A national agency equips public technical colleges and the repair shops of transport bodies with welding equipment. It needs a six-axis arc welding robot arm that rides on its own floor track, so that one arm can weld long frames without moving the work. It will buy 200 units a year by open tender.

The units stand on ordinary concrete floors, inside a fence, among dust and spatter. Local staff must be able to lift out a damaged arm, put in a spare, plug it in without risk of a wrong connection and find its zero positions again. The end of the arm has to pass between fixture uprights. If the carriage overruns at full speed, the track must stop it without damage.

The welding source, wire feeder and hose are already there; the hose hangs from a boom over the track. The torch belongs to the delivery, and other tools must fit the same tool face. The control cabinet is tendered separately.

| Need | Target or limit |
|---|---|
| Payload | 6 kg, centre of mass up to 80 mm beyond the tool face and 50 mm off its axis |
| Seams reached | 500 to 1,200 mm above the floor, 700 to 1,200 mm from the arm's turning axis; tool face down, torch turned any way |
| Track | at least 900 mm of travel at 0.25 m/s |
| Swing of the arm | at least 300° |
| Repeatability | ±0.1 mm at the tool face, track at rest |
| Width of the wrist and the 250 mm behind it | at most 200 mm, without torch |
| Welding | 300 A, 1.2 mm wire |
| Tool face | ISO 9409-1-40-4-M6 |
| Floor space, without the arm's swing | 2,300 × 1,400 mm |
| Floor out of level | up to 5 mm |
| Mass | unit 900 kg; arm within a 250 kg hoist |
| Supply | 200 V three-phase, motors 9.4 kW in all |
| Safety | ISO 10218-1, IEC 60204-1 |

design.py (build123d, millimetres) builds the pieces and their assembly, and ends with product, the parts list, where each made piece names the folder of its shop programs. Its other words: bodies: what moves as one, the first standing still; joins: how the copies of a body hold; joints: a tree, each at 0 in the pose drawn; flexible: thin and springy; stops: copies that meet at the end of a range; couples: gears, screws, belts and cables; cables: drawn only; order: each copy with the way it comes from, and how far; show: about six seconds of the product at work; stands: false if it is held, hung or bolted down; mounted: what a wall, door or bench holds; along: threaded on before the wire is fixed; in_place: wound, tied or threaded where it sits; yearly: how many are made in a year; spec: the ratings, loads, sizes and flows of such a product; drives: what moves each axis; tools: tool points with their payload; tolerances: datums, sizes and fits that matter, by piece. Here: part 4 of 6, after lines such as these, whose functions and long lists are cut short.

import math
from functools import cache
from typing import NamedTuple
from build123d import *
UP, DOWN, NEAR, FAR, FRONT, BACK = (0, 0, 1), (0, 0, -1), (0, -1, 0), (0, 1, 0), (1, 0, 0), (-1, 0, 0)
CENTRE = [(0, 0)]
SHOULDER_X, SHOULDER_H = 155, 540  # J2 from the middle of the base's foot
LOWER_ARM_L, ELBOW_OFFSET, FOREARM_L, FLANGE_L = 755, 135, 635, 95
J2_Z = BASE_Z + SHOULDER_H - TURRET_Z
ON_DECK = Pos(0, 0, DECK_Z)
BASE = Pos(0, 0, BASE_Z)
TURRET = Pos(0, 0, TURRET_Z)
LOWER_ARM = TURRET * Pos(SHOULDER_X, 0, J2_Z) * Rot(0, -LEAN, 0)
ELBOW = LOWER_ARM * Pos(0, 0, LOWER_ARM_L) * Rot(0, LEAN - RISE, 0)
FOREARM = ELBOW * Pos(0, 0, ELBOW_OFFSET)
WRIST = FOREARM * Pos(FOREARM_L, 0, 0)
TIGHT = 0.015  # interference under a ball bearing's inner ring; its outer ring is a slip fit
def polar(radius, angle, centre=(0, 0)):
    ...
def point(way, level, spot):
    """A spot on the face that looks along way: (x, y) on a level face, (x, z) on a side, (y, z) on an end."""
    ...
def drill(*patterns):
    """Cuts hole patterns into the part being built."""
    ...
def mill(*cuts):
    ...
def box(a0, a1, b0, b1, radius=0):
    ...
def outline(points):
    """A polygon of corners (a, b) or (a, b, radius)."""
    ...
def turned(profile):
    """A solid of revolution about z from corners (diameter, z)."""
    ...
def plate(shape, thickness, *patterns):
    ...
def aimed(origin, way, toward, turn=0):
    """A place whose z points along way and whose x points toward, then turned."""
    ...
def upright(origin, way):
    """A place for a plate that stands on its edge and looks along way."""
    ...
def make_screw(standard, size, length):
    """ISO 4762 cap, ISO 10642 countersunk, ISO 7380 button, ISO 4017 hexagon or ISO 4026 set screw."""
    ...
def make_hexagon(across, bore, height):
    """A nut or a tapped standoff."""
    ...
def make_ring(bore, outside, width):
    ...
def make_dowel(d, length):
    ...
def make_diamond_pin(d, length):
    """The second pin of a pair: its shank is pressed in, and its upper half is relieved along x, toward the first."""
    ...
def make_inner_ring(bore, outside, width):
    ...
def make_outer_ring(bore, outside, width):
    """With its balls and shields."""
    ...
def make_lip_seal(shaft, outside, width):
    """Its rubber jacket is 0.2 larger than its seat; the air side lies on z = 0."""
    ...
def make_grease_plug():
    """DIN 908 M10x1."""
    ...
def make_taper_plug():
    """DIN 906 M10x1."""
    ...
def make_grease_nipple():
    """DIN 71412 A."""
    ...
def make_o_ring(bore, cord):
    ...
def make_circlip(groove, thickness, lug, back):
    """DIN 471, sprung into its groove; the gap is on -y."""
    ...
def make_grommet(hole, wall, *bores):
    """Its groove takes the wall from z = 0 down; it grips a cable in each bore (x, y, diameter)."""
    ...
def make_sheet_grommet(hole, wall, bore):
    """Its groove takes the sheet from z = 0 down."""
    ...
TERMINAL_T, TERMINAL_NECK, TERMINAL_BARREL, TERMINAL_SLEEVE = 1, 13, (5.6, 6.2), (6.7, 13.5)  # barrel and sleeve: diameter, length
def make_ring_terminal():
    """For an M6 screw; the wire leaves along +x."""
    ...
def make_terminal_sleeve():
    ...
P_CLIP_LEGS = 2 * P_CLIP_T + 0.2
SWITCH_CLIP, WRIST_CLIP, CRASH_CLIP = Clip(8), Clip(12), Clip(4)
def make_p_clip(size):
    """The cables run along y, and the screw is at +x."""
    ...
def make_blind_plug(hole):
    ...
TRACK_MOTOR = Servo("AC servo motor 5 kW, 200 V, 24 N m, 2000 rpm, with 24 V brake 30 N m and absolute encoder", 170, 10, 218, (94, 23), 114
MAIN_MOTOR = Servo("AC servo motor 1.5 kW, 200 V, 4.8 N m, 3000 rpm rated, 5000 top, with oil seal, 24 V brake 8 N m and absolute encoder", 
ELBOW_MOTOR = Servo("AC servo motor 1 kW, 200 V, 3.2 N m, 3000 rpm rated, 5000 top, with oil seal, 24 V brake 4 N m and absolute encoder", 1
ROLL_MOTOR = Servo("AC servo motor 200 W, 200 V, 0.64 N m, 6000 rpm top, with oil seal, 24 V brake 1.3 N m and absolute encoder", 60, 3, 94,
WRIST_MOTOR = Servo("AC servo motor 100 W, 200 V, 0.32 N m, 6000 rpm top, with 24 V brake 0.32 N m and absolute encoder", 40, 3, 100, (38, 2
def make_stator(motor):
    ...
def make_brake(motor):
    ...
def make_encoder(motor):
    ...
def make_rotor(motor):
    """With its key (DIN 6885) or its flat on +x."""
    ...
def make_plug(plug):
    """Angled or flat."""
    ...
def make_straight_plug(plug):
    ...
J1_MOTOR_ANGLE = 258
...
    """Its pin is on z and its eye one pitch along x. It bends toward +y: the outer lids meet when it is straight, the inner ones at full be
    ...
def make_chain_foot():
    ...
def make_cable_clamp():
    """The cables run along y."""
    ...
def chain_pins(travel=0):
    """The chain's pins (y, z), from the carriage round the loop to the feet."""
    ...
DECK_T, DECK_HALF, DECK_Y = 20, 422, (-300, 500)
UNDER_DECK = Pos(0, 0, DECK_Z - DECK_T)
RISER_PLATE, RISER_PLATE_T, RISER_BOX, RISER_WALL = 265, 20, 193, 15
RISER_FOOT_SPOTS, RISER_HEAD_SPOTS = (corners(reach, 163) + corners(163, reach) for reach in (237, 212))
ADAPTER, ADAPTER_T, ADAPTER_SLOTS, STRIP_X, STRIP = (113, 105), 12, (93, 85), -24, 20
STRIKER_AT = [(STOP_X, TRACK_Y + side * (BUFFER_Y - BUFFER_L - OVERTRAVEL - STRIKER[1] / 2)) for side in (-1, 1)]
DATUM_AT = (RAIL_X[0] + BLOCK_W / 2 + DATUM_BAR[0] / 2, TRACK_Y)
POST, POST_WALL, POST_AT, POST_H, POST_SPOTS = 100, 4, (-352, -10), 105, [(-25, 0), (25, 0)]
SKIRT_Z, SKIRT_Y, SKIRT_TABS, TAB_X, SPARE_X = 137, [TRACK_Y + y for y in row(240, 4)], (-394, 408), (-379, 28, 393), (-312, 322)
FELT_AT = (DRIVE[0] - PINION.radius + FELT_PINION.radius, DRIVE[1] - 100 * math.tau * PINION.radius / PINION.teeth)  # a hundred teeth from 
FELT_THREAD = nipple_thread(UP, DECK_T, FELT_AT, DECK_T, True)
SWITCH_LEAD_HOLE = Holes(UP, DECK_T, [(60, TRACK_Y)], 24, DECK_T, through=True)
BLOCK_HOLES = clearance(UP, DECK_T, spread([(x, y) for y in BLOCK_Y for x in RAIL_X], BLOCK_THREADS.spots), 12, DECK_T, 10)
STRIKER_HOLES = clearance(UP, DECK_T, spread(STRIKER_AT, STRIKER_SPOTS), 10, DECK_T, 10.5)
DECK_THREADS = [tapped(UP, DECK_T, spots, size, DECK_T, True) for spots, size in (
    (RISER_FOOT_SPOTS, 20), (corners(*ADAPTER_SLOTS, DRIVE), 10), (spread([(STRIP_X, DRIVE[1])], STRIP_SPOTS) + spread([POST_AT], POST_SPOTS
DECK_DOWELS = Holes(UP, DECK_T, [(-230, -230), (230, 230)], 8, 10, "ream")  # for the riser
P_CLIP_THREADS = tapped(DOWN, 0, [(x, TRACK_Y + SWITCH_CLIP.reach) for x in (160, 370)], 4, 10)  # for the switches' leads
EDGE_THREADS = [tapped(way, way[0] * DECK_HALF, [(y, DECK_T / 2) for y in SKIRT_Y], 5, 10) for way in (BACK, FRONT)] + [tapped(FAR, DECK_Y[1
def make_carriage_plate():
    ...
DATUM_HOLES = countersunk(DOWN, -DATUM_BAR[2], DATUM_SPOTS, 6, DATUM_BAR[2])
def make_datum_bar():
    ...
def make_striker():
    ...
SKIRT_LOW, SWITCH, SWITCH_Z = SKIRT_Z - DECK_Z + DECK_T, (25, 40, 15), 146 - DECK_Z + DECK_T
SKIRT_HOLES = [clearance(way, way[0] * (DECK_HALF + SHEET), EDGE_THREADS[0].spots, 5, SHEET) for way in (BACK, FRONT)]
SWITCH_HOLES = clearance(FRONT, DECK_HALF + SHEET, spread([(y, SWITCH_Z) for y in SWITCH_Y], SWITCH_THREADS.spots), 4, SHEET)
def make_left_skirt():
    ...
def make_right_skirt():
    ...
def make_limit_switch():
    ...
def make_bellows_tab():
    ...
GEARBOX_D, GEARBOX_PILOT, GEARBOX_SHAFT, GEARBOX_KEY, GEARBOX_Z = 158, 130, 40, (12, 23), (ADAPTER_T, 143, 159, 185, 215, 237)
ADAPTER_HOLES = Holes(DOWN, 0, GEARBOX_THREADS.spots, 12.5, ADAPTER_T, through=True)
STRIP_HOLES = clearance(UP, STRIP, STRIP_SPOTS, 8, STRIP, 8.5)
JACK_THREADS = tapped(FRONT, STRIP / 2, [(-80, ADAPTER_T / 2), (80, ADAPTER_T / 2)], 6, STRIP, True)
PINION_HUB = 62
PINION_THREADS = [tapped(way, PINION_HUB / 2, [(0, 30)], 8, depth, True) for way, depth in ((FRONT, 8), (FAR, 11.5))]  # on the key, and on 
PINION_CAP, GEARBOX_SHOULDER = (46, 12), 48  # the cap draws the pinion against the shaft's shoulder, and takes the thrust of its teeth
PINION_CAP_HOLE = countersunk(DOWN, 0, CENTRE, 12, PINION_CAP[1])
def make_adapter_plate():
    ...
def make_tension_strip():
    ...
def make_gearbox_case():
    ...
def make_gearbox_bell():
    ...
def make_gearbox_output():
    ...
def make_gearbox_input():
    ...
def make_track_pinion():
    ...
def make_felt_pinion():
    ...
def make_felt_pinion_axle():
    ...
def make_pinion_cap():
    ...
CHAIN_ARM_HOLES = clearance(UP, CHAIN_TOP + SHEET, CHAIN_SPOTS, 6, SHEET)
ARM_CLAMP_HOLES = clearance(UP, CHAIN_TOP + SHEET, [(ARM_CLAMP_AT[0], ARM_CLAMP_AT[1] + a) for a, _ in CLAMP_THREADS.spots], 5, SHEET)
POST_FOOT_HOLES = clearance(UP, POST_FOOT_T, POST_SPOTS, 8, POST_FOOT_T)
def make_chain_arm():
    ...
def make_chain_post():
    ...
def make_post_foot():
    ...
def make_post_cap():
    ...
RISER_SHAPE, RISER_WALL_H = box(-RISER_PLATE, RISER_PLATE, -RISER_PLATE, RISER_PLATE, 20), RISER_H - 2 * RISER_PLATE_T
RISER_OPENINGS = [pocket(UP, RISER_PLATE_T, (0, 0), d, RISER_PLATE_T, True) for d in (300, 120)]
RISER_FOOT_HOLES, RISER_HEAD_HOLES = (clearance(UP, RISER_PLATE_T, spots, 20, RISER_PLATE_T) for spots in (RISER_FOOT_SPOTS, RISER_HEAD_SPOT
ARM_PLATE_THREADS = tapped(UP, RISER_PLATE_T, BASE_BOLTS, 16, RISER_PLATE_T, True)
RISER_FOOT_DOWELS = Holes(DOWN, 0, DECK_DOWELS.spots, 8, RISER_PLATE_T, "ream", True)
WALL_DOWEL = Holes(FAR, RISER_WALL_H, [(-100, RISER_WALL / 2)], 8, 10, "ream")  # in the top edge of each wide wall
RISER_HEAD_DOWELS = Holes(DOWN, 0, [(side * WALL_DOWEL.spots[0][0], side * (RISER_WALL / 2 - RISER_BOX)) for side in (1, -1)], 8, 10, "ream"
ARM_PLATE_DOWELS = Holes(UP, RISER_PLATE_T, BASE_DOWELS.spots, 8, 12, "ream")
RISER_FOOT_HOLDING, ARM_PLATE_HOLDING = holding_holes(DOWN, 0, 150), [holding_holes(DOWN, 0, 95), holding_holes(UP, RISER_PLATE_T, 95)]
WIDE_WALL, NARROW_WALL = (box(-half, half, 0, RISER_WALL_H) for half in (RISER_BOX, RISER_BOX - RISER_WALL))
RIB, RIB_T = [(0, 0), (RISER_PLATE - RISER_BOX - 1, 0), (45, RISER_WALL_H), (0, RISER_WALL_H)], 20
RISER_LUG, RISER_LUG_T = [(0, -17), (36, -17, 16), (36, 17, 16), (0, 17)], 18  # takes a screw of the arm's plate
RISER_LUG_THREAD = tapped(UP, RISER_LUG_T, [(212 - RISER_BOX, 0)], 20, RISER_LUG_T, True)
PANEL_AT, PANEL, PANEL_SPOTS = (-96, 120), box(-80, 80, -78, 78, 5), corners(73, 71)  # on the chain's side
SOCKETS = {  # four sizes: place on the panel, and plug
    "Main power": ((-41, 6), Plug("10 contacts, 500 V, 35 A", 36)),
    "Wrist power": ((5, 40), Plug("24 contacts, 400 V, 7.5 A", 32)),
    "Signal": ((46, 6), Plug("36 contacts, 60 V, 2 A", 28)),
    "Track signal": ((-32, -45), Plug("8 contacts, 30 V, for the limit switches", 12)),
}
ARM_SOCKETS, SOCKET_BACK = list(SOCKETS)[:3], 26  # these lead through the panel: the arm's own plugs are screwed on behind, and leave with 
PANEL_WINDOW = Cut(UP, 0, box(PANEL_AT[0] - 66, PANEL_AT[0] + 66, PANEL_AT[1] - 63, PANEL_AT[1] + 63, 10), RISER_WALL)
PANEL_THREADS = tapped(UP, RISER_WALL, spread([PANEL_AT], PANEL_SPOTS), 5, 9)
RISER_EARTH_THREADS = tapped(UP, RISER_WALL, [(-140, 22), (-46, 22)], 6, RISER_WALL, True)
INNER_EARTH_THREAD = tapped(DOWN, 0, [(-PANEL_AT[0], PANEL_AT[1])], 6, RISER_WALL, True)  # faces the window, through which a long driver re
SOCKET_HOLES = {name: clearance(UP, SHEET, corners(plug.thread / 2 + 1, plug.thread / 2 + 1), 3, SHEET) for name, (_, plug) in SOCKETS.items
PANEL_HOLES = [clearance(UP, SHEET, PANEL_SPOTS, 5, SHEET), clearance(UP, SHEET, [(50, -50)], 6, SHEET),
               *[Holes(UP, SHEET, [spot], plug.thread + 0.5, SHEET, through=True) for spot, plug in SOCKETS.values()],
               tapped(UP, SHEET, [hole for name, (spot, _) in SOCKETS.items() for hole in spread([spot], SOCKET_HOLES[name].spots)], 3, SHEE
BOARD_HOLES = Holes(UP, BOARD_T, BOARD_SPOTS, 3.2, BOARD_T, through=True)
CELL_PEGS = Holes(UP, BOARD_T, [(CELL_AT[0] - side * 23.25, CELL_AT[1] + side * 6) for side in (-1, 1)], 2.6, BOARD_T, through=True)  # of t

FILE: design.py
def make_riser_foot():
    return plate(outline(RISER_SHAPE), RISER_PLATE_T, RISER_OPENINGS[0], RISER_FOOT_HOLES, RISER_FOOT_DOWELS, RISER_FOOT_HOLDING)


def make_arm_plate():
    return plate(outline(RISER_SHAPE), RISER_PLATE_T, RISER_OPENINGS[1], RISER_HEAD_HOLES, RISER_HEAD_DOWELS, ARM_PLATE_THREADS, ARM_PLATE_DOWELS, *ARM_PLATE_HOLDING)


def make_wide_wall():
    return plate(outline(WIDE_WALL), RISER_WALL, WALL_DOWEL)


def make_narrow_wall():
    return plate(outline(NARROW_WALL), RISER_WALL, INNER_EARTH_THREAD)


def make_panel_wall():
    with BuildPart() as wall:
        extrude(outline(NARROW_WALL), RISER_WALL)
        mill(PANEL_WINDOW)
        drill(PANEL_THREADS, RISER_EARTH_THREADS)
    return wall.part


def make_riser_rib():
    return plate(outline(RIB), RIB_T)


def make_riser_lug():
    return plate(outline(RISER_LUG), RISER_LUG_T, RISER_LUG_THREAD)


def make_connector_panel():
    return plate(outline(PANEL), SHEET, *PANEL_HOLES)


def make_panel_socket(name):
    d = SOCKETS[name][1].thread
    with BuildPart() as socket:
        with BuildSketch():
            RectangleRounded(d + 10, d + 10, 4)
        extrude(amount=SHEET)
        add(turned([(0, -SOCKET_BACK), (d, -SOCKET_BACK), (d, SHEET + 3 + d / 2), (0, SHEET + 3 + d / 2)]))
        drill(SOCKET_HOLES[name])
    return socket.part


def behind_socket(name):
    return Pos(0, 0, SOCKETS[name][1].thread / 2 - SOCKET_BACK) * Rot(180, 0, 0)


def make_battery_board():
    return plate(outline(box(-BOARD[0] / 2, BOARD[0] / 2, -BOARD[1] / 2, BOARD[1] / 2)), BOARD_T, BOARD_HOLES, CELL_PEGS)


# ---------------------------------------------------------------- where everything sits
WORLD, FLIP, ORIGIN = Location(), Rot(180, 0, 0), (0, 0, 0)
ON_TUBES = TRACK * Pos(0, 0, TUBE_TOP_Z)
LEFT_TUBE, RIGHT_TUBE = (TRACK * Pos(x, 0, TUBE_Z) for x in (LEFT_X, RIGHT_X))
FEET = [TRACK * Pos(TRACK_X, y) * Rot(0, 0, turn) * Pos((GAUGE + TUBE) / 2, 0) for y in FOOT_Y for turn in (0, 180)]
STOPS = [ON_TUBES * Pos(STOP_X, 0) * Rot(0, 0, turn) * Pos(0, -BUFFER_Y) for turn in (0, 180)]
TRACK_DRIVE = ON_DECK * Pos(*DRIVE)
TENSIONER = ON_DECK * Pos(STRIP_X, DRIVE[1])
POST_BASE = ON_DECK * Pos(*POST_AT)
ON_RISER_FOOT, ARM_PLATE = ON_DECK * Pos(0, 0, RISER_PLATE_T), BASE * Pos(0, 0, -RISER_PLATE_T)
PANEL_WALL = ON_RISER_FOOT * upright((RISER_WALL - RISER_BOX, 0, 0), BACK)
FRONT_WALL = ON_RISER_FOOT * upright((RISER_BOX - RISER_WALL, 0, 0), FRONT)
PANEL_FACE = PANEL_WALL * Pos(*PANEL_AT, RISER_WALL)
QUARTERS = [Rot(0, 0, turn) for turn in (0, 90, 180, 270)]
SIDEWAYS = Rot(90, 0, 0)

J1_SEAT = BASE * Pos(0, 0, WEB_Z[1])
J2_SEAT, J2_OUTPUT = (frame * Pos(0, J2_SEAT_Y, 0) * SIDEWAYS for frame in (TURRET * Pos(SHOULDER_X, 0, J2_Z), LOWER_ARM))
J3_SEAT, J3_OUTPUT = (frame * Pos(0, J3_SEAT_Y, 0) * SIDEWAYS for frame in (ELBOW, LOWER_ARM * Pos(0, 0, LOWER_ARM_L)))
J4_SEAT = FOREARM * aimed((ELBOW_NOSE, 0, 0), FRONT, FAR)
J4_TUBE_SEAL_AT = ELBOW * J4_SEAL_SEAT.mouths(J4_TUBE_SEAL[2])[0]
J5_SEAT = WRIST * aimed((0, J5_SEAT_Y, 0), FAR, FRONT)
J6_SEAT = WRIST * aimed((0, 0, J6_SEAT_Z), DOWN, FRONT)
J5_AXIS = WRIST * aimed(ORIGIN, FAR, FRONT)
J5_RING_AT = J5_AXIS * Pos(0, 0, CHAMBER_Y)
J4_WHEEL_AT = J4_SEAT * Pos(0, 0, J4_INPUT_END - J4_WHEEL_HOLES.depth)
TRACK_PINION = Pos(*DRIVE, PINION_Z[0])
FELT_PINION_AT = Pos(*FELT_AT, PINION_Z[0])
PINION_CAP_AT = TRACK_PINION * Pos(0, 0, -PINION_CAP[1])
TURRET_TOP = TURRET * Pos(0, 0, TURRET_H)
BOARD_FACE = TURRET * upright((TURRET_WALL + STANDOFF - TURRET_L / 2, 0, BOARD_Z), FRONT)
SHOULDER_COVER, UPPER_COVER = (LOWER_ARM * aimed(point(NEAR, ARM_COVER_Y, end.centre), NEAR, FRONT, end.turn) for end in (SHOULDER_END, ELBOW_END))
J2_RING, J3_RING = (LOWER_ARM * aimed(point(NEAR, ARM_HUB_Y, end.centre), NEAR, FRONT) for end in (SHOULDER_END, ELBOW_END))
ELBOW_COVER = ELBOW * Pos(0, ELBOW_LID_Y, 0) * SIDEWAYS
J3_CARRIER = ELBOW * aimed((0, J3_ROOM_Y, 0), FAR, FRONT)
ELBOW_JUNCTION = ELBOW * Pos(point(NEAR, ELBOW_WALL[1], ELBOW_JUNCTION_AT)) * SIDEWAYS
FORK_WALL = FOREARM * aimed((FORK_X, 0, 0), FRONT, FAR)
BELTS = (J5_BELT, J6_BELT)
M4_NUT, M6_NUT, M6_WASHER, M16_WASHER, WAVE_WASHER = (7, 4, 3.2), (10, 6, 5.2), (6.4, 12, 1.6), (17, 30, 3), (6.4, 12, 0.5)  # ISO 4032, ISO 7089, DIN 137
DOWEL = (8, 18)
PINNED = ((ARM_PLATE, ARM_PLATE_DOWELS), (TURRET, GEAR_CASE_DOWELS), (UNDER_DECK, DECK_DOWELS), (ARM_PLATE, RISER_HEAD_DOWELS._replace(way=UP)))
BRACKET_PINNED = (HUB_DOWELS, *SPACER_DOWELS)
CHAIN_PINS = [Vector(CHAIN_X, *pin) for pin in chain_pins()]
CHAIN = [aimed(a, BACK, b - a) for a, b in zip(CHAIN_PINS, CHAIN_PINS[1:])]

MOTORS = {  # the motor, its face, and how its plugs are turned
    "Track": (TRACK_MOTOR, TRACK_DRIVE * aimed((0, 0, GEARBOX_Z[5]), DOWN, NEAR), 90),
    "J1": (MAIN_MOTOR, TURRET * aimed((*J1_MOTOR_AT, 0), DOWN, BACK), -90),
    "J2": (MAIN_MOTOR, TURRET * aimed(point(FAR, J2_MOTOR_Y, J2_MOTOR_AT), NEAR, DOWN), 45),
    "J3": (ELBOW_MOTOR, ELBOW * aimed((0, J3_MOTOR_Y, 0), NEAR, UP), 60),
    "J4": (ROLL_MOTOR, ELBOW * aimed(point(BACK, J4_MOTOR_X, J4_MOTOR_AT), FRONT, UP), -90),
    "J5": (WRIST_MOTOR, FOREARM * aimed((J5_BELT.x, -MOTOR_SEAT_Y, 0), NEAR, UP), 90),
    "J6": (WRIST_MOTOR, FOREARM * aimed((J6_BELT.x, MOTOR_SEAT_Y, 0), FAR, UP), -90),
}
FACE = {axis: face for axis, (_, face, _) in MOTORS.items()}
ROTOR = {  # each turned so that its teeth mesh
    "Track": FACE["Track"],
    "J1": TURRET * aimed((*J1_MOTOR_AT, 0), DOWN, (*polar(-1, J1_MOTOR_ANGLE), 0), 180 / J1_PINION.teeth),
    "J2": TURRET * aimed(point(FAR, J2_MOTOR_Y, J2_MOTOR_AT), NEAR, FRONT, J2_MOTOR_ANGLE + 180 + 180 / J2_PINION.teeth),
    "J3": FACE["J3"],
    "J4": ELBOW * aimed(point(BACK, J4_MOTOR_X, J4_MOTOR_AT), FRONT, NEAR, 180 / J4_PINION.teeth),
    "J5": J5_BELT.place(J5_BELT.x, MOTOR_SEAT_Y, J5_BELT.turns[0]),
    "J6": J6_BELT.place(J6_BELT.x, MOTOR_SEAT_Y, J6_BELT.turns[0]),
}
MOTOR_PULLEY = {axis: ROTOR[axis] * Pos(0, 0, PULLEY_Y - MOTOR_SEAT_Y) for axis in ("J5", "J6")}
SHAFT_PULLEY = {axis: drive.place(FOREARM_L, PULLEY_Y, drive.turns[1]) for axis, drive in zip(("J5", "J6"), BELTS)}
BELT_Y = PULLEY_Y + PULLEY_FLANGE + PULLEY_FACE / 2
CROSS_SHAFT_AT = J6_BELT.place(FOREARM_L, 0, J6_BELT.turns[1])
J6_TURN = Rot(0, 0, 180 / MITRE.teeth - J6_BELT.turns[1])
MOTOR_PLUGS = ("plug", "encoder plug")
EARTH_STUDS = {  # one wire to a screw: the frame, the holes, which of them, and the way the wire leaves
    "frame to riser": (LEFT_TUBE, LEFT_TUBE_THREADS[2], 0, FAR),
    "riser": (PANEL_WALL, RISER_EARTH_THREADS, 0, FRONT),
    "lower arm": (LOWER_ARM, ARM_EARTH_THREAD, 0, point(FAR, 0, polar(1, 90 + ARM_BEND))),
    "supply": (LEFT_TUBE, LEFT_TUBE_THREADS[2], 2, NEAR),
    "frame to tray": (LEFT_TUBE, LEFT_TUBE_THREADS[2], 1, FAR),
    "tray": (TRACK, TRAY_STUD_HOLE, 0, FRONT),
    "riser to panel": (PANEL_WALL, RISER_EARTH_THREADS, 1, BACK),
    "panel": (PANEL_FACE, PANEL_HOLES[1], 0, BACK),
    "riser to turret": (FRONT_WALL, INNER_EARTH_THREAD, 0, BACK),
    "turret": (TURRET, GEAR_CASE_THREADS[4], 0, FRONT),
    "turret to lower arm": (TURRET, GEAR_CASE_THREADS[4], 1, BACK),
    "turret to elbow": (TURRET, GEAR_CASE_THREADS[4], 2, BACK),
    "elbow": (ELBOW, ELBOW_EARTH_THREAD, 0, FRONT),
    "forearm": (FOREARM, FOREARM_EARTH_THREAD, 0, BACK),
}


def earth_stud(name):
    frame, holes, which, toward = EARTH_STUDS[name]
    return frame * aimed(holes.mouths()[which].position, holes.way, toward)


def pin_place(frame, holes, pin, which=0, toward=None):
    """A pin stands half out of its hole. Its x points toward the other hole of the pair, or toward a spot."""
    at, other = (point(holes.way, holes.level, spot) for spot in (holes.spots[which], toward or holes.spots[1 - which]))
    return frame * aimed(at - Vector(holes.way) * pin[1] / 2, holes.way, other - at)


AT = {
    "Floor plate": FEET,
    "Foot pad": [foot * Pos(0, 0, PAD_Z) for foot in FEET],
    "Gusset": [foot * upright((0, side * GUSSET_Y + GUSSET_T / 2, PAD_Z + PAD_T), NEAR) for foot in FEET for side in (-1, 1)],
    "Hold-down washer": [foot * Pos(FOOT_SCREW_X, 0, PAD_Z + PAD_T) for foot in FEET],
    "Cross tube": [TRACK * Pos(TRACK_X, y, TUBE_Z) * Rot(0, 0, 90) for y in CROSS_Y],
    "End plate": [tube * upright((0, -SIDE_TUBE_L / 2, 0), NEAR) for tube in (LEFT_TUBE, RIGHT_TUBE)],
    "Joint plate": [tube * upright((0, SIDE_TUBE_L / 2, 0), FAR) for tube in (LEFT_TUBE, RIGHT_TUBE)],
    "Buffer seat": [stop * upright((0, -STOP_PLATE_T, 0), FAR) for stop in STOPS],
    "Buffer rib": [stop * upright((x, -STOP_PLATE_T, 0), BACK) for stop in STOPS for x in (STOP_PLATE[0][0] + STOP_RIB_T + 2, STOP_PLATE[1][0] - 2)],
    "Buffer": [stop * upright((0, 0, BUFFER_Z - TUBE_TOP_Z), FAR) for stop in STOPS],
    "Limit flag": [upright((RIGHT_SEAT_X[1], y, TUBE_TOP_Z), FRONT) for y in FLAG_Y],
    "Rail": [TRACK * Pos(x, 0, RAIL_Z) for x in RAIL_X],
    "Guide block": [Pos(x, y, RAIL_Z) * Rot(0, 0, turn) for y, turn in zip(BLOCK_Y, (180, 0)) for x in RAIL_X],
    "Tray bracket": [TRACK * Pos(0, y) for y in BRACKET_Y],
    "Tray nut": [TRACK * place * FLIP for place in TRAY_HOLES.mouths(TRAY_T + SHEET)],
    "Jack nut": [TENSIONER * place for place in JACK_THREADS.mouths()],
    "Chain link": CHAIN[1:],
    "Chain foot": [Pos(CHAIN_X, CHAIN_END, TRAY_Z[0] + TRAY_T) * Rot(0, 0, turn) * Pos(CHAIN_W / 2 + 1, 0) for turn in (0, 180)],
    "Cable clamp": [Pos(*TRAY_CLAMP_AT, TRAY_Z[0] + TRAY_T), aimed((*ARM_CLAMP_AT, CHAIN_TOP), DOWN, FAR)],
    "Earth washer": [earth_stud(name) for name in EARTH_STUDS],
    "Earth nut": [earth_stud(name) * Pos(0, 0, -sheet) * FLIP for name, sheet in (("tray", TRAY_T), ("panel", SHEET))],
    "Harness bracket": [TURRET * TURRET_BLADE, *(LOWER_ARM * place for place in ARM_BLADES), ELBOW * ELBOW_BLADE],
    "Wrist lead clip": [FORK_WALL * FLIP],
    "Clip nut": [FORK_WALL * FLIP * Pos(WRIST_CLIP.reach, 0, P_CLIP_LEGS)],
    "Crash lead clip": [WRIST * aimed(CRASH_CLIP_THREAD.mouths()[0].position, UP, BACK) * Pos(-CRASH_CLIP.reach, 0)],
    "Crash switch plug": [WRIST * CRASH_SOCKET],
    "P-clip": [UNDER_DECK * aimed((x, TRACK_Y, 0), DOWN, FAR) for x, _ in P_CLIP_THREADS.spots],
    "Striker": [UNDER_DECK * Pos(*spot) for spot in STRIKER_AT],
    "Limit switch": [UNDER_DECK * Pos(DECK_HALF, y, SWITCH_Z) for y in SWITCH_Y],
    "Bellows tab": [UNDER_DECK * upright((x, DECK_Y[1], DECK_T / 2), FAR) for x in TAB_X],
    "Wide wall": [ON_RISER_FOOT * upright((0, way[1] * (RISER_BOX - RISER_WALL), 0), way) for way in (NEAR, FAR)],
    "Riser rib": [ON_RISER_FOOT * turn * upright((RISER_BOX, RIB_T / 2, 0), NEAR) for turn in QUARTERS],
    "Riser lug": [ARM_PLATE * turn * Pos(RISER_BOX, side * RISER_HEAD_SPOTS[0][1], -RISER_LUG_T) for turn in QUARTERS for side in (-1, 1)],
    **{f"{name} socket": [PANEL_FACE * Pos(*spot, SHEET)] for name, (spot, _) in SOCKETS.items()},
    **{f"{name} plug": [PANEL_FACE * Pos(*spot, 2 * SHEET + 3) * Rot(0, 0, -90)] for name, (spot, _) in SOCKETS.items()},
    **{f"{name} arm plug": [PANEL_FACE * Pos(*SOCKETS[name][0], SHEET) * behind_socket(name)] for name in ARM_SOCKETS},
    **{f"Trunk {name} plug": [TURRET * Pos(JUNCTION_AT[0] + x, JUNCTION_AT[1], JUNCTION[2])] for name, (x, _) in TRUNK_PLUGS.items()},
    "Board standoff": [BOARD_FACE * Pos(*spot, -STANDOFF) for spot in BOARD_SPOTS],
    "Dowel": [pin_place(frame, holes, DOWEL) for frame, holes in PINNED],
    "Diamond pin": [pin_place(frame, holes, DOWEL, 1) for frame, holes in PINNED],
    "Bracket dowel": [pin_place(WRIST, holes, BRACKET_PIN) for holes in BRACKET_PINNED],
    "Bracket pin": [pin_place(WRIST, holes, BRACKET_PIN, 1) for holes in BRACKET_PINNED],
    **{name: [pin_place(LOWER_ARM, end.hub_holes[0], end.pin, toward=end.centre)] for name, end in (("J2 pin", SHOULDER_END), ("J3 pin", ELBOW_END))},
    "Neck pin": [pin_place(J4_SEAT, SHAFT_PIN_HOLE, SMALL_PIN, toward=CENTRE[0])],
    "J5 pin": [pin_place(WRIST, WRIST_PIN_HOLE, SMALL_PIN, toward=CENTRE[0])],
    "Grease plug": [frame * holes.mouths()[0] for frame, holes in ((TURRET, GEAR_CASE_THREADS[3]), (TURRET, J2_GREASE), (J1_SEAT, J1_OUTLET), (J2_OUTPUT, J2_UNIT.outlet), (J3_OUTPUT, J3_UNIT.outlet))],

    "Elbow plug": [ELBOW * holes.mouths(1)[0] for holes in (J3_GREASE, *J4_GREASE)],
    "Wrist plug": [WRIST * holes.mouths(0.5)[0] for holes in WRIST_GREASE],
    "Eye bolt": [ELBOW * EYE_BOLT_THREAD.mouths()[0]],
    "Access plug": [TURRET_TOP * Pos(x, y, -(y < 0) * SLOPE * (x + TURRET_ACCESS.d / 2 - SLOPE_X)) for x, y in TURRET_ACCESS.spots],
    **{name: [LOWER_ARM * aimed(point(FAR, ARM_FAR, spot), FAR, FRONT)] for name, spot in zip(("Arm grommet", "Upper grommet"), ARM_CABLE_HOLES.spots)},
    "Input seal": [FACE["J2"] * Pos(0, 0, REGISTER + J2_SEAL_SEAT.depth - INPUT_SEAL[2]), J3_CARRIER * Pos(0, 0, CARRIER_LIP[1] + INPUT_SEAL[2]) * FLIP],
    "Motor plate": [drive.place(drive.x, MOTOR_SEAT_Y) for drive in BELTS],
    "Belt cover": [drive.place(0, FOREARM_HALF) for drive in BELTS],
    "Cross bearing inner ring": [J5_AXIS * Pos(0, 0, y) for y in (CARTRIDGE_Y, CARTRIDGE_END - SMALL_BEARING[2])],
    "Mitre gear": [CROSS_SHAFT_AT, WRIST * aimed(ORIGIN, DOWN, FRONT) * J6_TURN],
    **{f"{axis} {name}": [face * socket * Rot(0, 0, turn)] for axis, (motor, face, turn) in MOTORS.items() for name, socket in zip(MOTOR_PLUGS, motor.sockets)},
}
AT["Cross bearing outer ring"] = AT["Cross bearing inner ring"]
AT["Mitre shim"] = [place * Pos(0, 0, MITRE_BACK) for place in AT["Mitre gear"]]
AT["Rail cap"] = [rail * place for rail in AT["Rail"] for place in RAIL_HOLES.mouths()]
AT["Grease nipple"] = [block * BLOCK_GREASE.mouths()[0] for block in AT["Guide block"]] + [UNDER_DECK * FELT_THREAD.mouths()[0]]
AT["Earth terminal"] = AT["Terminal sleeve"] = [place * Pos(0, 0, M6_WASHER[2]) for place in AT["Earth washer"]]
AT["Spring washer"] = [place * Pos(0, 0, TERMINAL_T) for place in AT["Earth terminal"]]
AT["Harness clamp"], AT["Conduit holder"] = ([place * Pos(0, 0, z) for place in AT["Harness bracket"]] for z in GUIDE_Z)


class Screws(NamedTuple):
    standard: str
    size: int
    length: int
    places: list


def seated(frames, holes, sunk=None):
    """Where the screws' heads bear in a pattern of holes, on each of the frames."""
    return [frame * place for frame in (frames if isinstance(frames, list) else [frames]) for place in holes.mouths(holes.head[1] if sunk is None else sunk)]


def flange_screws(axis, length):
    motor, face, _ = MOTORS[axis]
    return Screws(CAP, motor.screw, length, seated(face, motor.holes))


CAP, FLAT, BUTTON, HEXAGON, SET = "ISO4762", "ISO10642", "ISO7380", "ISO4017", "ISO4026"
SCREWS = {  # all are set with medium-strength thread locker; those that open into a grease room, with thread sealant
    "Levelling screw": Screws(SET, 16, 30, seated(AT["Foot pad"], PAD_THREADS, PAD_Z + PAD_T - FLOOR_PLATE_T - 30)),
    "Hold-down screw": Screws(CAP, 16, 45, seated(AT["Foot pad"], PAD_HOLE, -M16_WASHER[2])),
    "Rail screw": Screws(CAP, 12, 40, seated(AT["Rail"], RAIL_HOLES)),
    "Rack screw": Screws(CAP, 6, 30, seated(TRACK, RACK_HOLES)),
    "Shoulder bar screw": Screws(FLAT, 5, 35, seated(TRACK * Pos(SHOULDER_AT), SHOULDER_HOLES)),
    "Flag screw": Screws(FLAT, 3, 10, seated(AT["Limit flag"], FLAG_HOLES)),
    "Tray bracket screw": Screws(CAP, 8, 12, seated(AT["Tray bracket"], TRAY_BRACKET_HOLES[1])),
    "Tray screw": Screws(BUTTON, 6, 12, seated(TRACK, TRAY_HOLES)),
    "Chain foot screw": Screws(BUTTON, 6, 8, seated(TRACK, TRAY_CHAIN_HOLES)),
    "Chain head screw": Screws(BUTTON, 6, 10, seated(WORLD, CHAIN_ARM_HOLES)),
    "Clamp screw": Screws(BUTTON, 5, 12, seated(TRACK, TRAY_CLAMP_HOLES) + seated(WORLD, ARM_CLAMP_HOLES)),
    "Earth screw": Screws(CAP, 6, 12, [place * Pos(0, 0, WAVE_WASHER[2]) for place in AT["Spring washer"]]),
    "Block screw": Screws(CAP, 12, 30, seated(UNDER_DECK, BLOCK_HOLES)),
    "Striker screw": Screws(CAP, 10, 30, seated(UNDER_DECK, STRIKER_HOLES)),
    "Datum bar screw": Screws(FLAT, 6, 20, seated(UNDER_DECK * Pos(*DATUM_AT), DATUM_HOLES)),
    "P-clip screw": Screws(BUTTON, 4, 10, seated(UNDER_DECK, P_CLIP_THREADS, -P_CLIP_LEGS) + seated(FORK_WALL, FORK_LID_CLIP_HOLE) + seated(WRIST, CRASH_CLIP_THREAD, -P_CLIP_LEGS)),
    "Harness bracket screw": Screws(CAP, 5, 12, seated(AT["Harness bracket"], BLADE_FOOT_HOLES)),
    "Conduit holder screw": Screws(BUTTON, 5, 12, seated(AT["Harness bracket"], BLADE_HOLES)),
    "Skirt screw": Screws(BUTTON, 5, 10, [place for holes in SKIRT_HOLES for place in seated(UNDER_DECK, holes)]),
    "Switch screw": Screws(BUTTON, 4, 10, seated(UNDER_DECK, SWITCH_HOLES)),
    "Tab screw": Screws(BUTTON, 5, 10, seated(UNDER_DECK, EDGE_THREADS[2], -SHEET)),
    "Gearbox screw": Screws(CAP, 12, 30, seated(TRACK_DRIVE, ADAPTER_HOLES)),
    "Adapter screw": Screws(CAP, 10, 30, seated(UNDER_DECK, DECK_THREADS[1], -ADAPTER_T)),
    "Strip screw": Screws(CAP, 8, 30, seated(TENSIONER, STRIP_HOLES)),
    "Jack screw": Screws(HEXAGON, 6, 45, seated(TENSIONER, JACK_THREADS, STRIP_X + STRIP / 2 - DRIVE[0] - ADAPTER[0] - 45)),
    "Track pinion set screw": Screws(SET, 8, 8, [seated(TRACK_PINION, holes, PINION_HUB / 2 - tip - 8)[0] for holes, tip in zip(PINION_THREADS, (GEARBOX_KEY[1], GEARBOX_SHAFT / 2))]),
    "Pinion cap screw": Screws(FLAT, 12, 35, seated(PINION_CAP_AT, PINION_CAP_HOLE)),
    "Track motor screw": flange_screws("Track", 40),
    "Post screw": Screws(CAP, 8, 25, seated(POST_BASE, POST_FOOT_HOLES)),
    "Riser screw": Screws(CAP, 20, 40, seated(ON_DECK, RISER_FOOT_HOLES)),
    "Arm plate screw": Screws(CAP, 20, 40, seated(ARM_PLATE, RISER_HEAD_HOLES)),
    "Panel screw": Screws(BUTTON, 5, 10, seated(PANEL_FACE, PANEL_HOLES[0])),
    "Socket screw": Screws(BUTTON, 3, 6, [place for name, holes in SOCKET_HOLES.items() for place in seated(AT[f"{name} socket"], holes)]),
    "Standoff screw": Screws(FLAT, 3, 16, seated(TURRET, TURRET_BOARD_HOLES)),
    "Board screw": Screws(BUTTON, 3, 6, seated(BOARD_FACE, BOARD_HOLES)),
    "Base screw": Screws(CAP, 16, 30, seated(BASE, BASE_FOOT_HOLES)),
    "J1 case screw": Screws(CAP, 10, 40, seated(J1_SEAT, J1_UNIT.holes)),
    "J1 output screw": Screws(CAP, 10, 50, seated(TURRET, GEAR_CASE_BOLTS)),
    "J1 motor screw": flange_screws("J1", 25),
    "J1 set screw": Screws(SET, 5, 5, seated(ROTOR["J1"], J1_PINION_THREAD)),
    "Junction screw": Screws(CAP, 4, 10, seated(TURRET, GEAR_CASE_THREADS[2], -4)),
    "Turret screw": Screws(CAP, 10, 45, seated(TURRET, TURRET_BOLT_HOLES)),
    "Turret cover screw": Screws(FLAT, 5, 16, seated(TURRET_TOP, TURRET_COVER_HOLES)),
    "J2 case screw": Screws(CAP, 6, 35, seated(J2_SEAT, J2_UNIT.holes)),
    "J2 output screw": Screws(CAP, 10, 40, seated(J2_RING, SHOULDER_END.ring_holes)),
    "J2 motor screw": flange_screws("J2", 25),
    "J2 set screw": Screws(SET, 5, 5, seated(ROTOR["J2"], INPUT_THREAD, 0.5)),
    "Arm cover screw": Screws(FLAT, 4, 12, seated(SHOULDER_COVER, SHOULDER_END.cover_holes) + seated(UPPER_COVER, ELBOW_END.cover_holes)),
    "J3 case screw": Screws(CAP, 5, 30, seated(J3_SEAT, J3_UNIT.holes)),
    "J3 output screw": Screws(CAP, 8, 35, seated(J3_RING, ELBOW_END.ring_holes)),
    "J3 motor screw": flange_screws("J3", 20),
    "J3 set screw": Screws(SET, 5, 5, seated(ROTOR["J3"], INPUT_THREAD, 0.5)),
    "Elbow junction screw": Screws(CAP, 3, 12, seated(ELBOW, ELBOW_JUNCTION_HOLES)),
    "Elbow cover screw": Screws(FLAT, 4, 10, seated(ELBOW_COVER, ELBOW_LID_HOLES)),
    "J4 case screw": Screws(CAP, 3, 16, seated(J4_SEAT, J4_UNIT.holes)),
    "J4 wheel screw": Screws(CAP, 3, 12, seated(J4_WHEEL_AT, J4_WHEEL_HOLES)),
    "J4 motor screw": flange_screws("J4", 16),
    "J4 set screw": Screws(SET, 4, 6, seated(ROTOR["J4"], J4_PINION_THREADS)),
    "J4 output screw": Screws(CAP, 4, 16, seated(J4_SEAT, SHAFT_BOLTS)),
    "Barrel screw": Screws(CAP, 5, 50, seated(J4_SEAT, BARREL_HOLES)),
    "Gauge hole plug": Screws(BUTTON, 5, 6, seated(J4_SEAT, BARREL_ZERO[1])),
    "Neck screw": Screws(CAP, 5, 25, seated(J4_SEAT, SHAFT_THREADS, -NECK_HOLES.depth)),
    "Fork lid screw": Screws(BUTTON, 3, 8, seated(FORK_WALL, FORK_LID_HOLES)),
    "J5 motor screw": flange_screws("J5", 8),
    "J6 motor screw": flange_screws("J6", 8),
    "Motor plate screw": Screws(BUTTON, 4, 8, [place for drive in BELTS for place in seated(FOREARM, drive.plate_threads, -MOTOR_PLATE_T)]),
    "Pulley set screw": Screws(SET, 3, 4, seated([*MOTOR_PULLEY.values(), *SHAFT_PULLEY.values()], PULLEY_THREAD, 0.5)),
    "Belt cover screw": Screws(FLAT, 3, 30, seated(AT["Belt cover"], BELT_COVER_HOLES)),
    "J5 case screw": Screws(CAP, 3, 12, seated(FOREARM, J5_THREADS, -J5_UNIT.flange[1])),
    "J5 output screw": Screws(CAP, 4, 20, seated(J5_RING_AT, J5_RING_HOLES)),
    "Cartridge screw": Screws(CAP, 3, 12, seated(J5_AXIS, CARTRIDGE_HOLES)),
    "Retainer screw": Screws(FLAT, 3, 12, seated(J5_AXIS, RETAINER_HOLES)),
    "Mitre set screw": Screws(SET, 4, 4, seated(AT["Mitre gear"], MITRE_THREAD, 0.5)),
    "Wrist cap screw": Screws(CAP, 3, 30, seated(J6_SEAT, WRIST_CAP_HOLES)),
    "J6 output screw": Screws(CAP, 3, 16, seated(J6_SEAT, TOOL_FLANGE_HOLES)),
    "Torch hub screw": Screws(CAP, 6, 20, seated(WRIST, HUB_HOLES)),
    "Torch angle screw": Screws(CAP, 6, 25, seated(WRIST, ANGLE_HOLES[0])),
    "Crash mount screw": Screws(CAP, 5, 50, seated(WRIST, ANGLE_HOLES[1])),
    "Neck clamp screw": Screws(CAP, 5, 16, seated(WRIST, NECK_SCREW_HOLE)),
    "Liner set screw": Screws(SET, 3, 4, seated(TORCH_END, LINER_THREAD)),
}


def screws(name):
    standard, size, length, places = SCREWS[name]
    return [place * make_screw(standard, size, length) for place in places]


def placed(name, piece):
    return [place * piece for place in AT[name]]


if __name__ == "__main__":
    assembly = Compound(children=[
        *placed("Floor plate", make_floor_plate()),  # Floor plate
        *placed("Foot pad", make_foot_pad()),  # Foot pad
        *placed("Hold-down washer", make_ring(*M16_WASHER)),  # Hold-down washer
        *placed("Gusset", make_gusset()),  # Gusset
        LEFT_TUBE * make_left_tube(),  # Left tube-1
        RIGHT_TUBE * make_right_tube(),  # Right tube-1
        *placed("Cross tube", make_cross_tube()),  # Cross tube
        *placed("End plate", make_end_plate()),  # End plate
        *placed("Joint plate", make_joint_plate()),  # Joint plate
        ON_TUBES * make_left_seat(),  # Left seat-1
        ON_TUBES * make_right_seat(),  # Right seat-1
        TRACK * Pos(SHOULDER_AT) * make_rack_shoulder(),  # Rack shoulder-1
        *placed("Buffer seat", make_buffer_seat()),  # Buffer seat
        *placed("Buffer rib", make_buffer_rib()),  # Buffer rib
        *placed("Buffer", make_buffer()),  # Buffer
        *placed("Limit flag", make_limit_flag()),  # Limit flag
        *placed("Rail", make_rail()),  # Rail
        *placed("Rail cap", make_rail_cap()),  # Rail cap
        TRACK * make_rack(),  # Rack-1
        *placed("Tray bracket", make_tray_bracket()),  # Tray bracket
        TRACK * make_tray(),  # Tray-1
        *placed("Tray nut", make_hexagon(*M6_NUT)),  # Tray nut
        *placed("Jack nut", make_hexagon(*M6_NUT)),  # Jack nut
        *placed("Chain foot", make_chain_foot()),  # Chain foot
        *placed("Chain link", make_chain_link()),  # Chain link
        CHAIN[0] * make_chain_link(True),  # Chain head-1
        *placed("Cable clamp", make_cable_clamp()),  # Cable clamp
        TRACK * TRAY_EARTH_HOLE.mouths()[0] * make_sheet_grommet(TRAY_EARTH_HOLE.d, TRAY_T, 8),  # Tray grommet-1
        *placed("Earth terminal", make_ring_terminal()),  # Earth terminal
        *placed("Terminal sleeve", make_terminal_sleeve()),  # Terminal sleeve
        *placed("Earth washer", make_ring(*M6_WASHER)),  # Earth washer
        *placed("Spring washer", make_ring(*WAVE_WASHER)),  # Spring washer
        *placed("Earth nut", make_hexagon(*M6_NUT)),  # Earth nut
        *placed("Guide block", make_guide_block()),  # Guide block
        UNDER_DECK * make_carriage_plate(),  # Carriage plate-1
        *placed("Grease nipple", make_grease_nipple()),  # Grease nipple
        UNDER_DECK * Pos(*FELT_AT) * make_felt_pinion_axle(),  # Felt pinion axle-1
        FELT_PINION_AT * make_felt_pinion(),  # Felt pinion-1
        UNDER_DECK * Pos(*DATUM_AT) * make_datum_bar(),  # Datum bar-1
        *placed("Striker", make_striker()),  # Striker
        UNDER_DECK * make_left_skirt(),  # Left skirt-1
        UNDER_DECK * make_right_skirt(),  # Right skirt-1
        *placed("Limit switch", make_limit_switch()),  # Limit switch
        *placed("P-clip", make_p_clip(SWITCH_CLIP)),  # P-clip
        UNDER_DECK * SWITCH_LEAD_HOLE.mouths()[0] * make_grommet(SWITCH_LEAD_HOLE.d, DECK_T, (0, 0, 10)),  # Deck grommet-1
        *placed("Bellows tab", make_bellows_tab()),  # Bellows tab
        POST_BASE * Pos(0, 0, POST_H / 2) * SIDEWAYS * make_chain_post(),  # Chain post-1
        POST_BASE * make_post_foot(),  # Post foot-1
        POST_BASE * Pos(0, 0, POST_H) * make_post_cap(),  # Post cap-1
        WORLD * make_chain_arm(),  # Chain arm-1
        TRACK_DRIVE * make_adapter_plate(),  # Adapter plate-1
        TENSIONER * make_tension_strip(),  # Tension strip-1
        TRACK_DRIVE * make_gearbox_case(),  # Gearbox case-1
        TRACK_DRIVE * make_gearbox_bell(),  # Gearbox bell-1
        TRACK_DRIVE * make_gearbox_output(),  # Gearbox output-1
        TRACK_DRIVE * Rot(0, 0, -90) * make_gearbox_input(),  # Gearbox input-1
        TRACK_PINION * make_track_pinion(),  # Track pinion-1
        PINION_CAP_AT * make_pinion_cap(),  # Pinion cap-1
        FACE["Track"] * make_stator(TRACK_MOTOR),  # Track stator-1
        ROTOR["Track"] * make_rotor(TRACK_MOTOR),  # Track rotor-1
        FACE["Track"] * make_brake(TRACK_MOTOR),  # Track brake-1
        FACE["Track"] * make_encoder(TRACK_MOTOR),  # Track encoder-1
        *placed("Track plug", make_plug(TRACK_MOTOR.plugs[0])),  # Track plug
        *placed("Track encoder plug", make_plug(TRACK_MOTOR.plugs[1])),  # Track encoder plug
        ON_DECK * make_riser_foot(),  # Riser foot-1
        *placed("Wide wall", make_wide_wall()),  # Wide wall
        FRONT_WALL * make_narrow_wall(),  # Narrow wall-1
        PANEL_WALL * make_panel_wall(),  # Panel wall-1
        *placed("Riser rib", make_riser_rib()),  # Riser rib
        *placed("Riser lug", make_riser_lug()),  # Riser lug
        PANEL_FACE * make_connector_panel(),  # Connector panel-1
        *placed("Main power socket", make_panel_socket("Main power")),  # Main power socket
        *placed("Wrist power socket", make_panel_socket("Wrist power")),  # Wrist power socket
        *placed("Signal socket", make_panel_socket("Signal")),  # Signal socket
        *placed("Track signal socket", make_panel_socket("Track signal")),  # Track signal socket
        *placed("Main power plug", make_plug(SOCKETS["Main power"][1])),  # Main power plug
        *placed("Wrist power plug", make_plug(SOCKETS["Wrist power"][1])),  # Wrist power plug
        *placed("Signal plug", make_plug(SOCKETS["Signal"][1])),  # Signal plug
        *placed("Track signal plug", make_plug(SOCKETS["Track signal"][1])),  # Track signal plug
        *placed("Main power arm plug", make_straight_plug(SOCKETS["Main power"][1])),  # Main power arm plug
        *placed("Wrist power arm plug", make_straight_plug(SOCKETS["Wrist power"][1])),  # Wrist power arm plug
        *placed("Signal arm plug", make_straight_plug(SOCKETS["Signal"][1])),  # Signal arm plug
        *placed("Board standoff", make_hexagon(5.5, 3, STANDOFF)),  # Board standoff
        BOARD_FACE * make_battery_board(),  # Battery board-1
        ARM_PLATE * make_arm_plate(),  # Arm plate-1
        *placed("Dowel", make_dowel(*DOWEL)),  # Dowel
        BASE * make_base(),  # Base-1
        BASE * Pos(-STOP_R, 0, STOP_Z - BASE_STOP_HOLE.depth) * make_dowel(*STOP_PIN),  # Stop pin-1
        BASE * Pos(-STOP_R, 0, STOP_Z) * make_ring(*STOP_SLEEVE),  # Stop sleeve-1
        J1_SEAT * make_reducer_case(J1_UNIT, J1_SEAL_SEAT, J1_OUTLET),  # J1 reducer case-1
        J1_SEAT * make_reducer_output(J1_UNIT, hollow=True),  # J1 reducer output-1
        J1_SEAT * Rot(0, 0, J1_MOTOR_ANGLE) * make_j1_centre_gear(),  # J1 centre gear-1

        J1_SEAT * Pos(0, 0, -J1_UNIT.depth) * make_lip_seal(*J1_TUBE_SEAL),  # J1 tube seal-1
        TURRET * make_gear_case(),  # Gear case-1
        TURRET * make_j1_cable_tube(),  # J1 cable tube-1
        ROTOR["J1"] * make_j1_pinion(),  # J1 pinion-1
        FACE["J1"] * make_stator(MAIN_MOTOR),  # J1 stator-1
        ROTOR["J1"] * make_rotor(MAIN_MOTOR),  # J1 rotor-1
        FACE["J1"] * make_brake(MAIN_MOTOR),  # J1 brake-1
        FACE["J1"] * make_encoder(MAIN_MOTOR),  # J1 encoder-1
        *placed("J1 plug", make_plug(MAIN_MOTOR.plugs[0])),  # J1 plug
        *placed("J1 encoder plug", make_plug(MAIN_MOTOR.plugs[1])),  # J1 encoder plug
        TURRET * Pos(*JUNCTION_AT) * make_turret_junction(),  # Turret junction-1
        *placed("Trunk power plug", make_straight_plug(TRUNK_PLUGS["power"][1])),  # Trunk power plug
        *placed("Trunk signal plug", make_straight_plug(TRUNK_PLUGS["signal"][1])),  # Trunk signal plug
        *placed("Diamond pin", make_diamond_pin(*DOWEL)),  # Diamond pin
        TURRET * make_turret(),  # Turret-1
        TURRET_TOP * make_turret_cover(),  # Turret cover-1
        *placed("Grease plug", make_grease_plug()),  # Grease plug
        *placed("Access plug", make_blind_plug(TURRET_ACCESS.d)),  # Access plug
        TURRET * aimed(point(FAR, UPRIGHT_Y[1], TURRET_CABLE_HOLE.spots[0]), FAR, FRONT) * make_grommet(TURRET_CABLE_HOLE.d, TURRET_WALL, *TURRET_BORES),  # Turret grommet-1
        J2_SEAT * make_reducer_case(J2_UNIT, grooved=True),  # J2 reducer case-1
        J2_SEAT * Pos(0, 0, O_RING_Z) * make_o_ring(*J2_UNIT.o_ring),  # J2 O-ring-1
        J2_OUTPUT * make_reducer_output(J2_UNIT, pin=SHOULDER_END.pin),  # J2 reducer output-1
        J2_SEAT * Rot(0, 0, J2_MOTOR_ANGLE) * make_j2_centre_gear(),  # J2 centre gear-1
        ROTOR["J2"] * make_j2_pinion(),  # J2 pinion-1
        FACE["J2"] * Pos(0, 0, J2_MOTOR_Y - J2_BOSS_Y - J2_BEARING_SEAT.depth) * make_ring(J2_BEARING[0] + 2 * TIGHT, *J2_BEARING[1:]),  # J2 needle bearing-1
        *placed("Input seal", make_lip_seal(*INPUT_SEAL)),  # Input seal
        FACE["J2"] * make_stator(MAIN_MOTOR),  # J2 stator-1
        ROTOR["J2"] * make_rotor(MAIN_MOTOR),  # J2 rotor-1
        FACE["J2"] * make_brake(MAIN_MOTOR),  # J2 brake-1
        FACE["J2"] * make_encoder(MAIN_MOTOR),  # J2 encoder-1
        *placed("J2 plug", make_plug(MAIN_MOTOR.plugs[0])),  # J2 plug
        *placed("J2 encoder plug", make_plug(MAIN_MOTOR.plugs[1])),  # J2 encoder plug
        LOWER_ARM * make_lower_arm(),  # Lower arm-1
        J2_RING * make_j2_clamp_ring(),  # J2 clamp ring-1
        J3_RING * make_j3_clamp_ring(),  # J3 clamp ring-1
        *placed("J2 pin", make_diamond_pin(*SHOULDER_END.pin)),  # J2 pin
        *placed("J3 pin", make_diamond_pin(*ELBOW_END.pin)),  # J3 pin
        SHOULDER_COVER * make_shoulder_cover(),  # Shoulder cover-1
        UPPER_COVER * make_upper_cover(),  # Upper cover-1
        *placed("Arm grommet", make_grommet(ARM_CABLE_HOLES.d, ARM_WALL, *TRUNKS, ARM_EARTH, ELBOW_EARTH)),  # Arm grommet
        *placed("Upper grommet", make_grommet(ARM_CABLE_HOLES.d, ARM_WALL, *TRUNKS, ELBOW_EARTH)),  # Upper grommet
        *placed("Harness bracket", make_harness_bracket()),  # Harness bracket
        *placed("Harness clamp", make_conduit_holder(BUNDLE_D)),  # Harness clamp
        *placed("Conduit holder", make_conduit_holder(CONDUIT_D)),  # Conduit holder
        ELBOW * make_elbow(),  # Elbow-1
        J3_CARRIER * make_seal_carrier(),  # Seal carrier-1
        ELBOW_COVER * make_elbow_cover(),  # Elbow cover-1
        ELBOW_JUNCTION * make_elbow_junction(),  # Elbow junction-1
        J3_SEAT * make_reducer_case(J3_UNIT, grooved=True),  # J3 reducer case-1
        J3_SEAT * Pos(0, 0, O_RING_Z) * make_o_ring(*J3_UNIT.o_ring),  # J3 O-ring-1
        *placed("Elbow plug", make_taper_plug()),  # Elbow plug
        *placed("Eye bolt", make_eye_bolt()),  # Eye bolt
        J3_OUTPUT * make_reducer_output(J3_UNIT, pin=ELBOW_END.pin),  # J3 reducer output-1
        ROTOR["J3"] * make_j3_input_gear(),  # J3 input gear-1
        FACE["J3"] * make_stator(ELBOW_MOTOR),  # J3 stator-1
        ROTOR["J3"] * make_rotor(ELBOW_MOTOR),  # J3 rotor-1
        FACE["J3"] * make_brake(ELBOW_MOTOR),  # J3 brake-1
        FACE["J3"] * make_encoder(ELBOW_MOTOR),  # J3 encoder-1
        *placed("J3 plug", make_plug(ELBOW_MOTOR.plugs[0])),  # J3 plug
        *placed("J3 encoder plug", make_plug(ELBOW_MOTOR.plugs[1])),  # J3 encoder plug
        J4_SEAT * make_reducer_case(J4_UNIT, grooved=True),  # J4 reducer case-1
        J4_SEAT * Pos(0, 0, O_RING_Z) * make_o_ring(*J4_UNIT.o_ring),  # J4 O-ring-1
        J4_TUBE_SEAL_AT * make_lip_seal(*J4_TUBE_SEAL),  # J4 tube seal-1
        J4_TUBE_SEAL_AT * FLIP * make_cable_bush(),  # Cable bush-1
        ELBOW * ELBOW_GRIP_SEAT.mouths(ELBOW_GRIP_SEAT.depth)[0] * make_ring(*ELBOW_GRIP),  # Elbow grommet-1
        J4_SEAT * make_reducer_output(J4_UNIT, hollow=True),  # J4 reducer output-1
        J4_SEAT * make_j4_input(),  # J4 reducer input-1
        J4_WHEEL_AT * make_j4_wheel(),  # J4 wheel-1
        ROTOR["J4"] * make_j4_pinion(),  # J4 pinion-1
        FACE["J4"] * make_stator(ROLL_MOTOR),  # J4 stator-1
        ROTOR["J4"] * make_rotor(ROLL_MOTOR),  # J4 rotor-1
        FACE["J4"] * make_brake(ROLL_MOTOR),  # J4 brake-1
        FACE["J4"] * make_encoder(ROLL_MOTOR),  # J4 encoder-1
        *placed("J4 plug", make_plug(ROLL_MOTOR.plugs[0])),  # J4 plug
        *placed("J4 encoder plug", make_plug(ROLL_MOTOR.plugs[1])),  # J4 encoder plug
        J4_SEAT * make_barrel(),  # Barrel-1
        J4_SEAT * make_hollow_shaft(),  # Hollow shaft-1
        *placed("Neck pin", make_diamond_pin(*SMALL_PIN)),  # Neck pin
        J4_SEAT * make_j4_cable_tube(),  # J4 cable tube-1
        J4_SEAT * Pos(0, 0, J4_BEARING_Z) * make_inner_ring(*J4_BEARING),  # J4 bearing inner ring-1
        J4_SEAT * Pos(0, 0, J4_BEARING_Z) * make_outer_ring(*J4_BEARING),  # J4 bearing outer ring-1
        J4_SEAT * Pos(0, 0, CIRCLIP_Z) * make_circlip(*CIRCLIP),  # J4 circlip-1
        J4_SEAT * Pos(0, 0, BARREL_L - 1) * FLIP * make_lip_seal(*J4_SEAL),  # J4 seal-1
        FOREARM * make_forearm(),  # Forearm-1
        FORK_WALL * make_fork_lid(),  # Fork lid-1
        *placed("Wrist lead clip", make_p_clip(WRIST_CLIP)),  # Wrist lead clip
        *placed("Clip nut", make_hexagon(*M4_NUT)),  # Clip nut
        *placed("Belt cover", make_belt_cover()),  # Belt cover
        *placed("Motor plate", make_motor_plate()),  # Motor plate
        FACE["J5"] * make_stator(WRIST_MOTOR),  # J5 stator-1
        ROTOR["J5"] * make_rotor(WRIST_MOTOR),  # J5 rotor-1
        FACE["J5"] * make_brake(WRIST_MOTOR),  # J5 brake-1
        FACE["J5"] * make_encoder(WRIST_MOTOR),  # J5 encoder-1
        *placed("J5 plug", make_plug(WRIST_MOTOR.plugs[0])),  # J5 plug
        *placed("J5 encoder plug", make_plug(WRIST_MOTOR.plugs[1])),  # J5 encoder plug
        FACE["J6"] * make_stator(WRIST_MOTOR),  # J6 stator-1
        ROTOR["J6"] * make_rotor(WRIST_MOTOR),  # J6 rotor-1
        FACE["J6"] * make_brake(WRIST_MOTOR),  # J6 brake-1
        FACE["J6"] * make_encoder(WRIST_MOTOR),  # J6 encoder-1
        *placed("J6 plug", make_plug(WRIST_MOTOR.plugs[0])),  # J6 plug
        *placed("J6 encoder plug", make_plug(WRIST_MOTOR.plugs[1])),  # J6 encoder plug
        MOTOR_PULLEY["J5"] * make_pulley(J5_BELT.teeth[0]),  # J5 pulley-1
        SHAFT_PULLEY["J5"] * make_pulley(J5_BELT.teeth[1]),  # J5 pulley-2
        MOTOR_PULLEY["J6"] * make_pulley(J6_BELT.teeth[0]),  # J6 motor pulley-1
        SHAFT_PULLEY["J6"] * make_pulley(J6_BELT.teeth[1]),  # J6 shaft pulley-1
        J5_BELT.place(J5_BELT.x, BELT_Y) * make_belt(J5_BELT),  # J5 belt-1
        J6_BELT.place(J6_BELT.x, BELT_Y) * make_belt(J6_BELT),  # J6 belt-1
        J5_SEAT * make_reducer_case(J5_UNIT, J5_COVER_THREADS),  # J5 reducer case-1
        J5_SEAT * make_reducer_output(J5_UNIT, J5_OUTPUT_PIN_HOLE),  # J5 reducer output-1
        J5_BELT.place(FOREARM_L, -J5_SEAT_Y, J5_BELT.turns[1]) * FLIP * make_wrist_input(-PULLEY_Y - J5_SEAT_Y, -CROSS_SHAFT_ENDS[1] - J5_SEAT_Y),  # J5 reducer input-1
        WRIST * make_wrist(),  # Wrist-1
        J5_RING_AT * make_j5_clamp_ring(),  # J5 clamp ring-1
        *placed("J5 pin", make_diamond_pin(*SMALL_PIN)),  # J5 pin
        *placed("Wrist plug", make_taper_plug()),  # Wrist plug
        J5_AXIS * make_cartridge(),  # Cartridge-1
        J5_AXIS * make_retainer(),  # Retainer-1
        J5_AXIS * Pos(0, 0, J5_BEARING_Y) * make_inner_ring(*J5_BEARING),  # J5 bearing inner ring-1
        J5_AXIS * Pos(0, 0, J5_BEARING_Y) * make_outer_ring(*J5_BEARING),  # J5 bearing outer ring-1
        CROSS_SHAFT_AT * make_cross_shaft(),  # Cross shaft-1
        *placed("Cross bearing inner ring", make_inner_ring(*SMALL_BEARING)),  # Cross bearing inner ring
        *placed("Cross bearing outer ring", make_outer_ring(*SMALL_BEARING)),  # Cross bearing outer ring
        J5_AXIS * Pos(0, 0, BEARING_GAP[0]) * make_bearing_sleeve(),  # Bearing sleeve-1
        J5_AXIS * Pos(0, 0, CARTRIDGE_END) * make_pulley_spacer(),  # Pulley spacer-1
        *placed("Mitre gear", make_mitre_gear()),  # Mitre gear
        *placed("Mitre shim", make_ring(*SHIM)),  # Mitre shim
        J6_SEAT * make_reducer_case(J6_UNIT),  # J6 reducer case-1
        J6_SEAT * make_reducer_output(J6_UNIT),  # J6 reducer output-1
        J6_SEAT * J6_TURN * make_wrist_input(J6_SEAT_Z + MITRE_SHOULDER, J6_SEAT_Z + CROSS_SHAFT_ENDS[0]),  # J6 reducer input-1
        J6_SEAT * make_wrist_cap(),  # Wrist cap-1
        J6_SEAT * Pos(0, 0, CAP_END) * FLIP * make_lip_seal(*FLANGE_SEAL),  # Flange seal-1
        J6_SEAT * make_tool_flange(),  # Tool flange-1
        pin_place(WRIST, HUB_PIN, SMALL_PIN, toward=CENTRE[0]) * make_diamond_pin(*SMALL_PIN),  # Tool pin-1
        WRIST * make_torch_hub(),  # Torch hub-1
        WRIST * make_torch_angle(),  # Torch angle-1
        WRIST * make_torch_spacer(),  # Torch spacer-1
        *placed("Bracket dowel", make_dowel(*BRACKET_PIN)),  # Bracket dowel
        *placed("Bracket pin", make_diamond_pin(*BRACKET_PIN)),  # Bracket pin
        WRIST * make_crash_mount_head(),  # Crash mount head-1
        WRIST * Pos(TORCH_X, 0) * make_crash_mount_boot(),  # Crash mount boot-1
        WRIST * make_crash_mount_holder(),  # Crash mount holder-1
        *placed("Crash switch plug", make_plug(CRASH_PLUG)),  # Crash switch plug
        *placed("Crash lead clip", make_p_clip(CRASH_CLIP)),  # Crash lead clip
        WRIST * aimed((INDEX_TIP, 0, INDEX_Z), FRONT, FAR) * make_dowel(*INDEX_PIN),  # Index pin-1
        WRIST * Pos(TORCH_X, 0, NECK_O_RING_Z) * make_o_ring(*NECK_O_RING),  # Neck O-ring-1
        WRIST * make_torch_neck(),  # Torch neck-1
        WRIST * make_neck_sleeve(),  # Neck sleeve-1
        WRIST * make_wire_liner(),  # Wire liner-1
        TORCH_END * make_insulator(),  # Insulator-1
        TORCH_END * make_diffuser(),  # Diffuser-1
        TORCH_END * Pos(0, 0, TIP_SEAT) * make_contact_tip(),  # Contact tip-1
        TORCH_END * make_gas_nozzle(),  # Gas nozzle-1
        *screws("Levelling screw"),  # Levelling screw
        *screws("Hold-down screw"),  # Hold-down screw
        *screws("Rail screw"),  # Rail screw
        *screws("Rack screw"),  # Rack screw
        *screws("Shoulder bar screw"),  # Shoulder bar screw
        *screws("Flag screw"),  # Flag screw
        *screws("Tray bracket screw"),  # Tray bracket screw
        *screws("Tray screw"),  # Tray screw
        *screws("Chain foot screw"),  # Chain foot screw
        *screws("Chain head screw"),  # Chain head screw
        *screws("Clamp screw"),  # Clamp screw
        *screws("Earth screw"),  # Earth screw
        *screws("Block screw"),  # Block screw
        *screws("Striker screw"),  # Striker screw
        *screws("Datum bar screw"),  # Datum bar screw
        *screws("P-clip screw"),  # P-clip screw
        *screws("Harness bracket screw"),  # Harness bracket screw
        *screws("Conduit holder screw"),  # Conduit holder screw
        *screws("Skirt screw"),  # Skirt screw
        *screws("Switch screw"),  # Switch screw
        *screws("Tab screw"),  # Tab screw
        *screws("Gearbox screw"),  # Gearbox screw
        *screws("Adapter screw"),  # Adapter screw
        *screws("Strip screw"),  # Strip screw
        *screws("Jack screw"),  # Jack screw
        *screws("Track pinion set screw"),  # Track pinion set screw
        *screws("Pinion cap screw"),  # Pinion cap screw
        *screws("Track motor screw"),  # Track motor screw
        *screws("Post screw"),  # Post screw
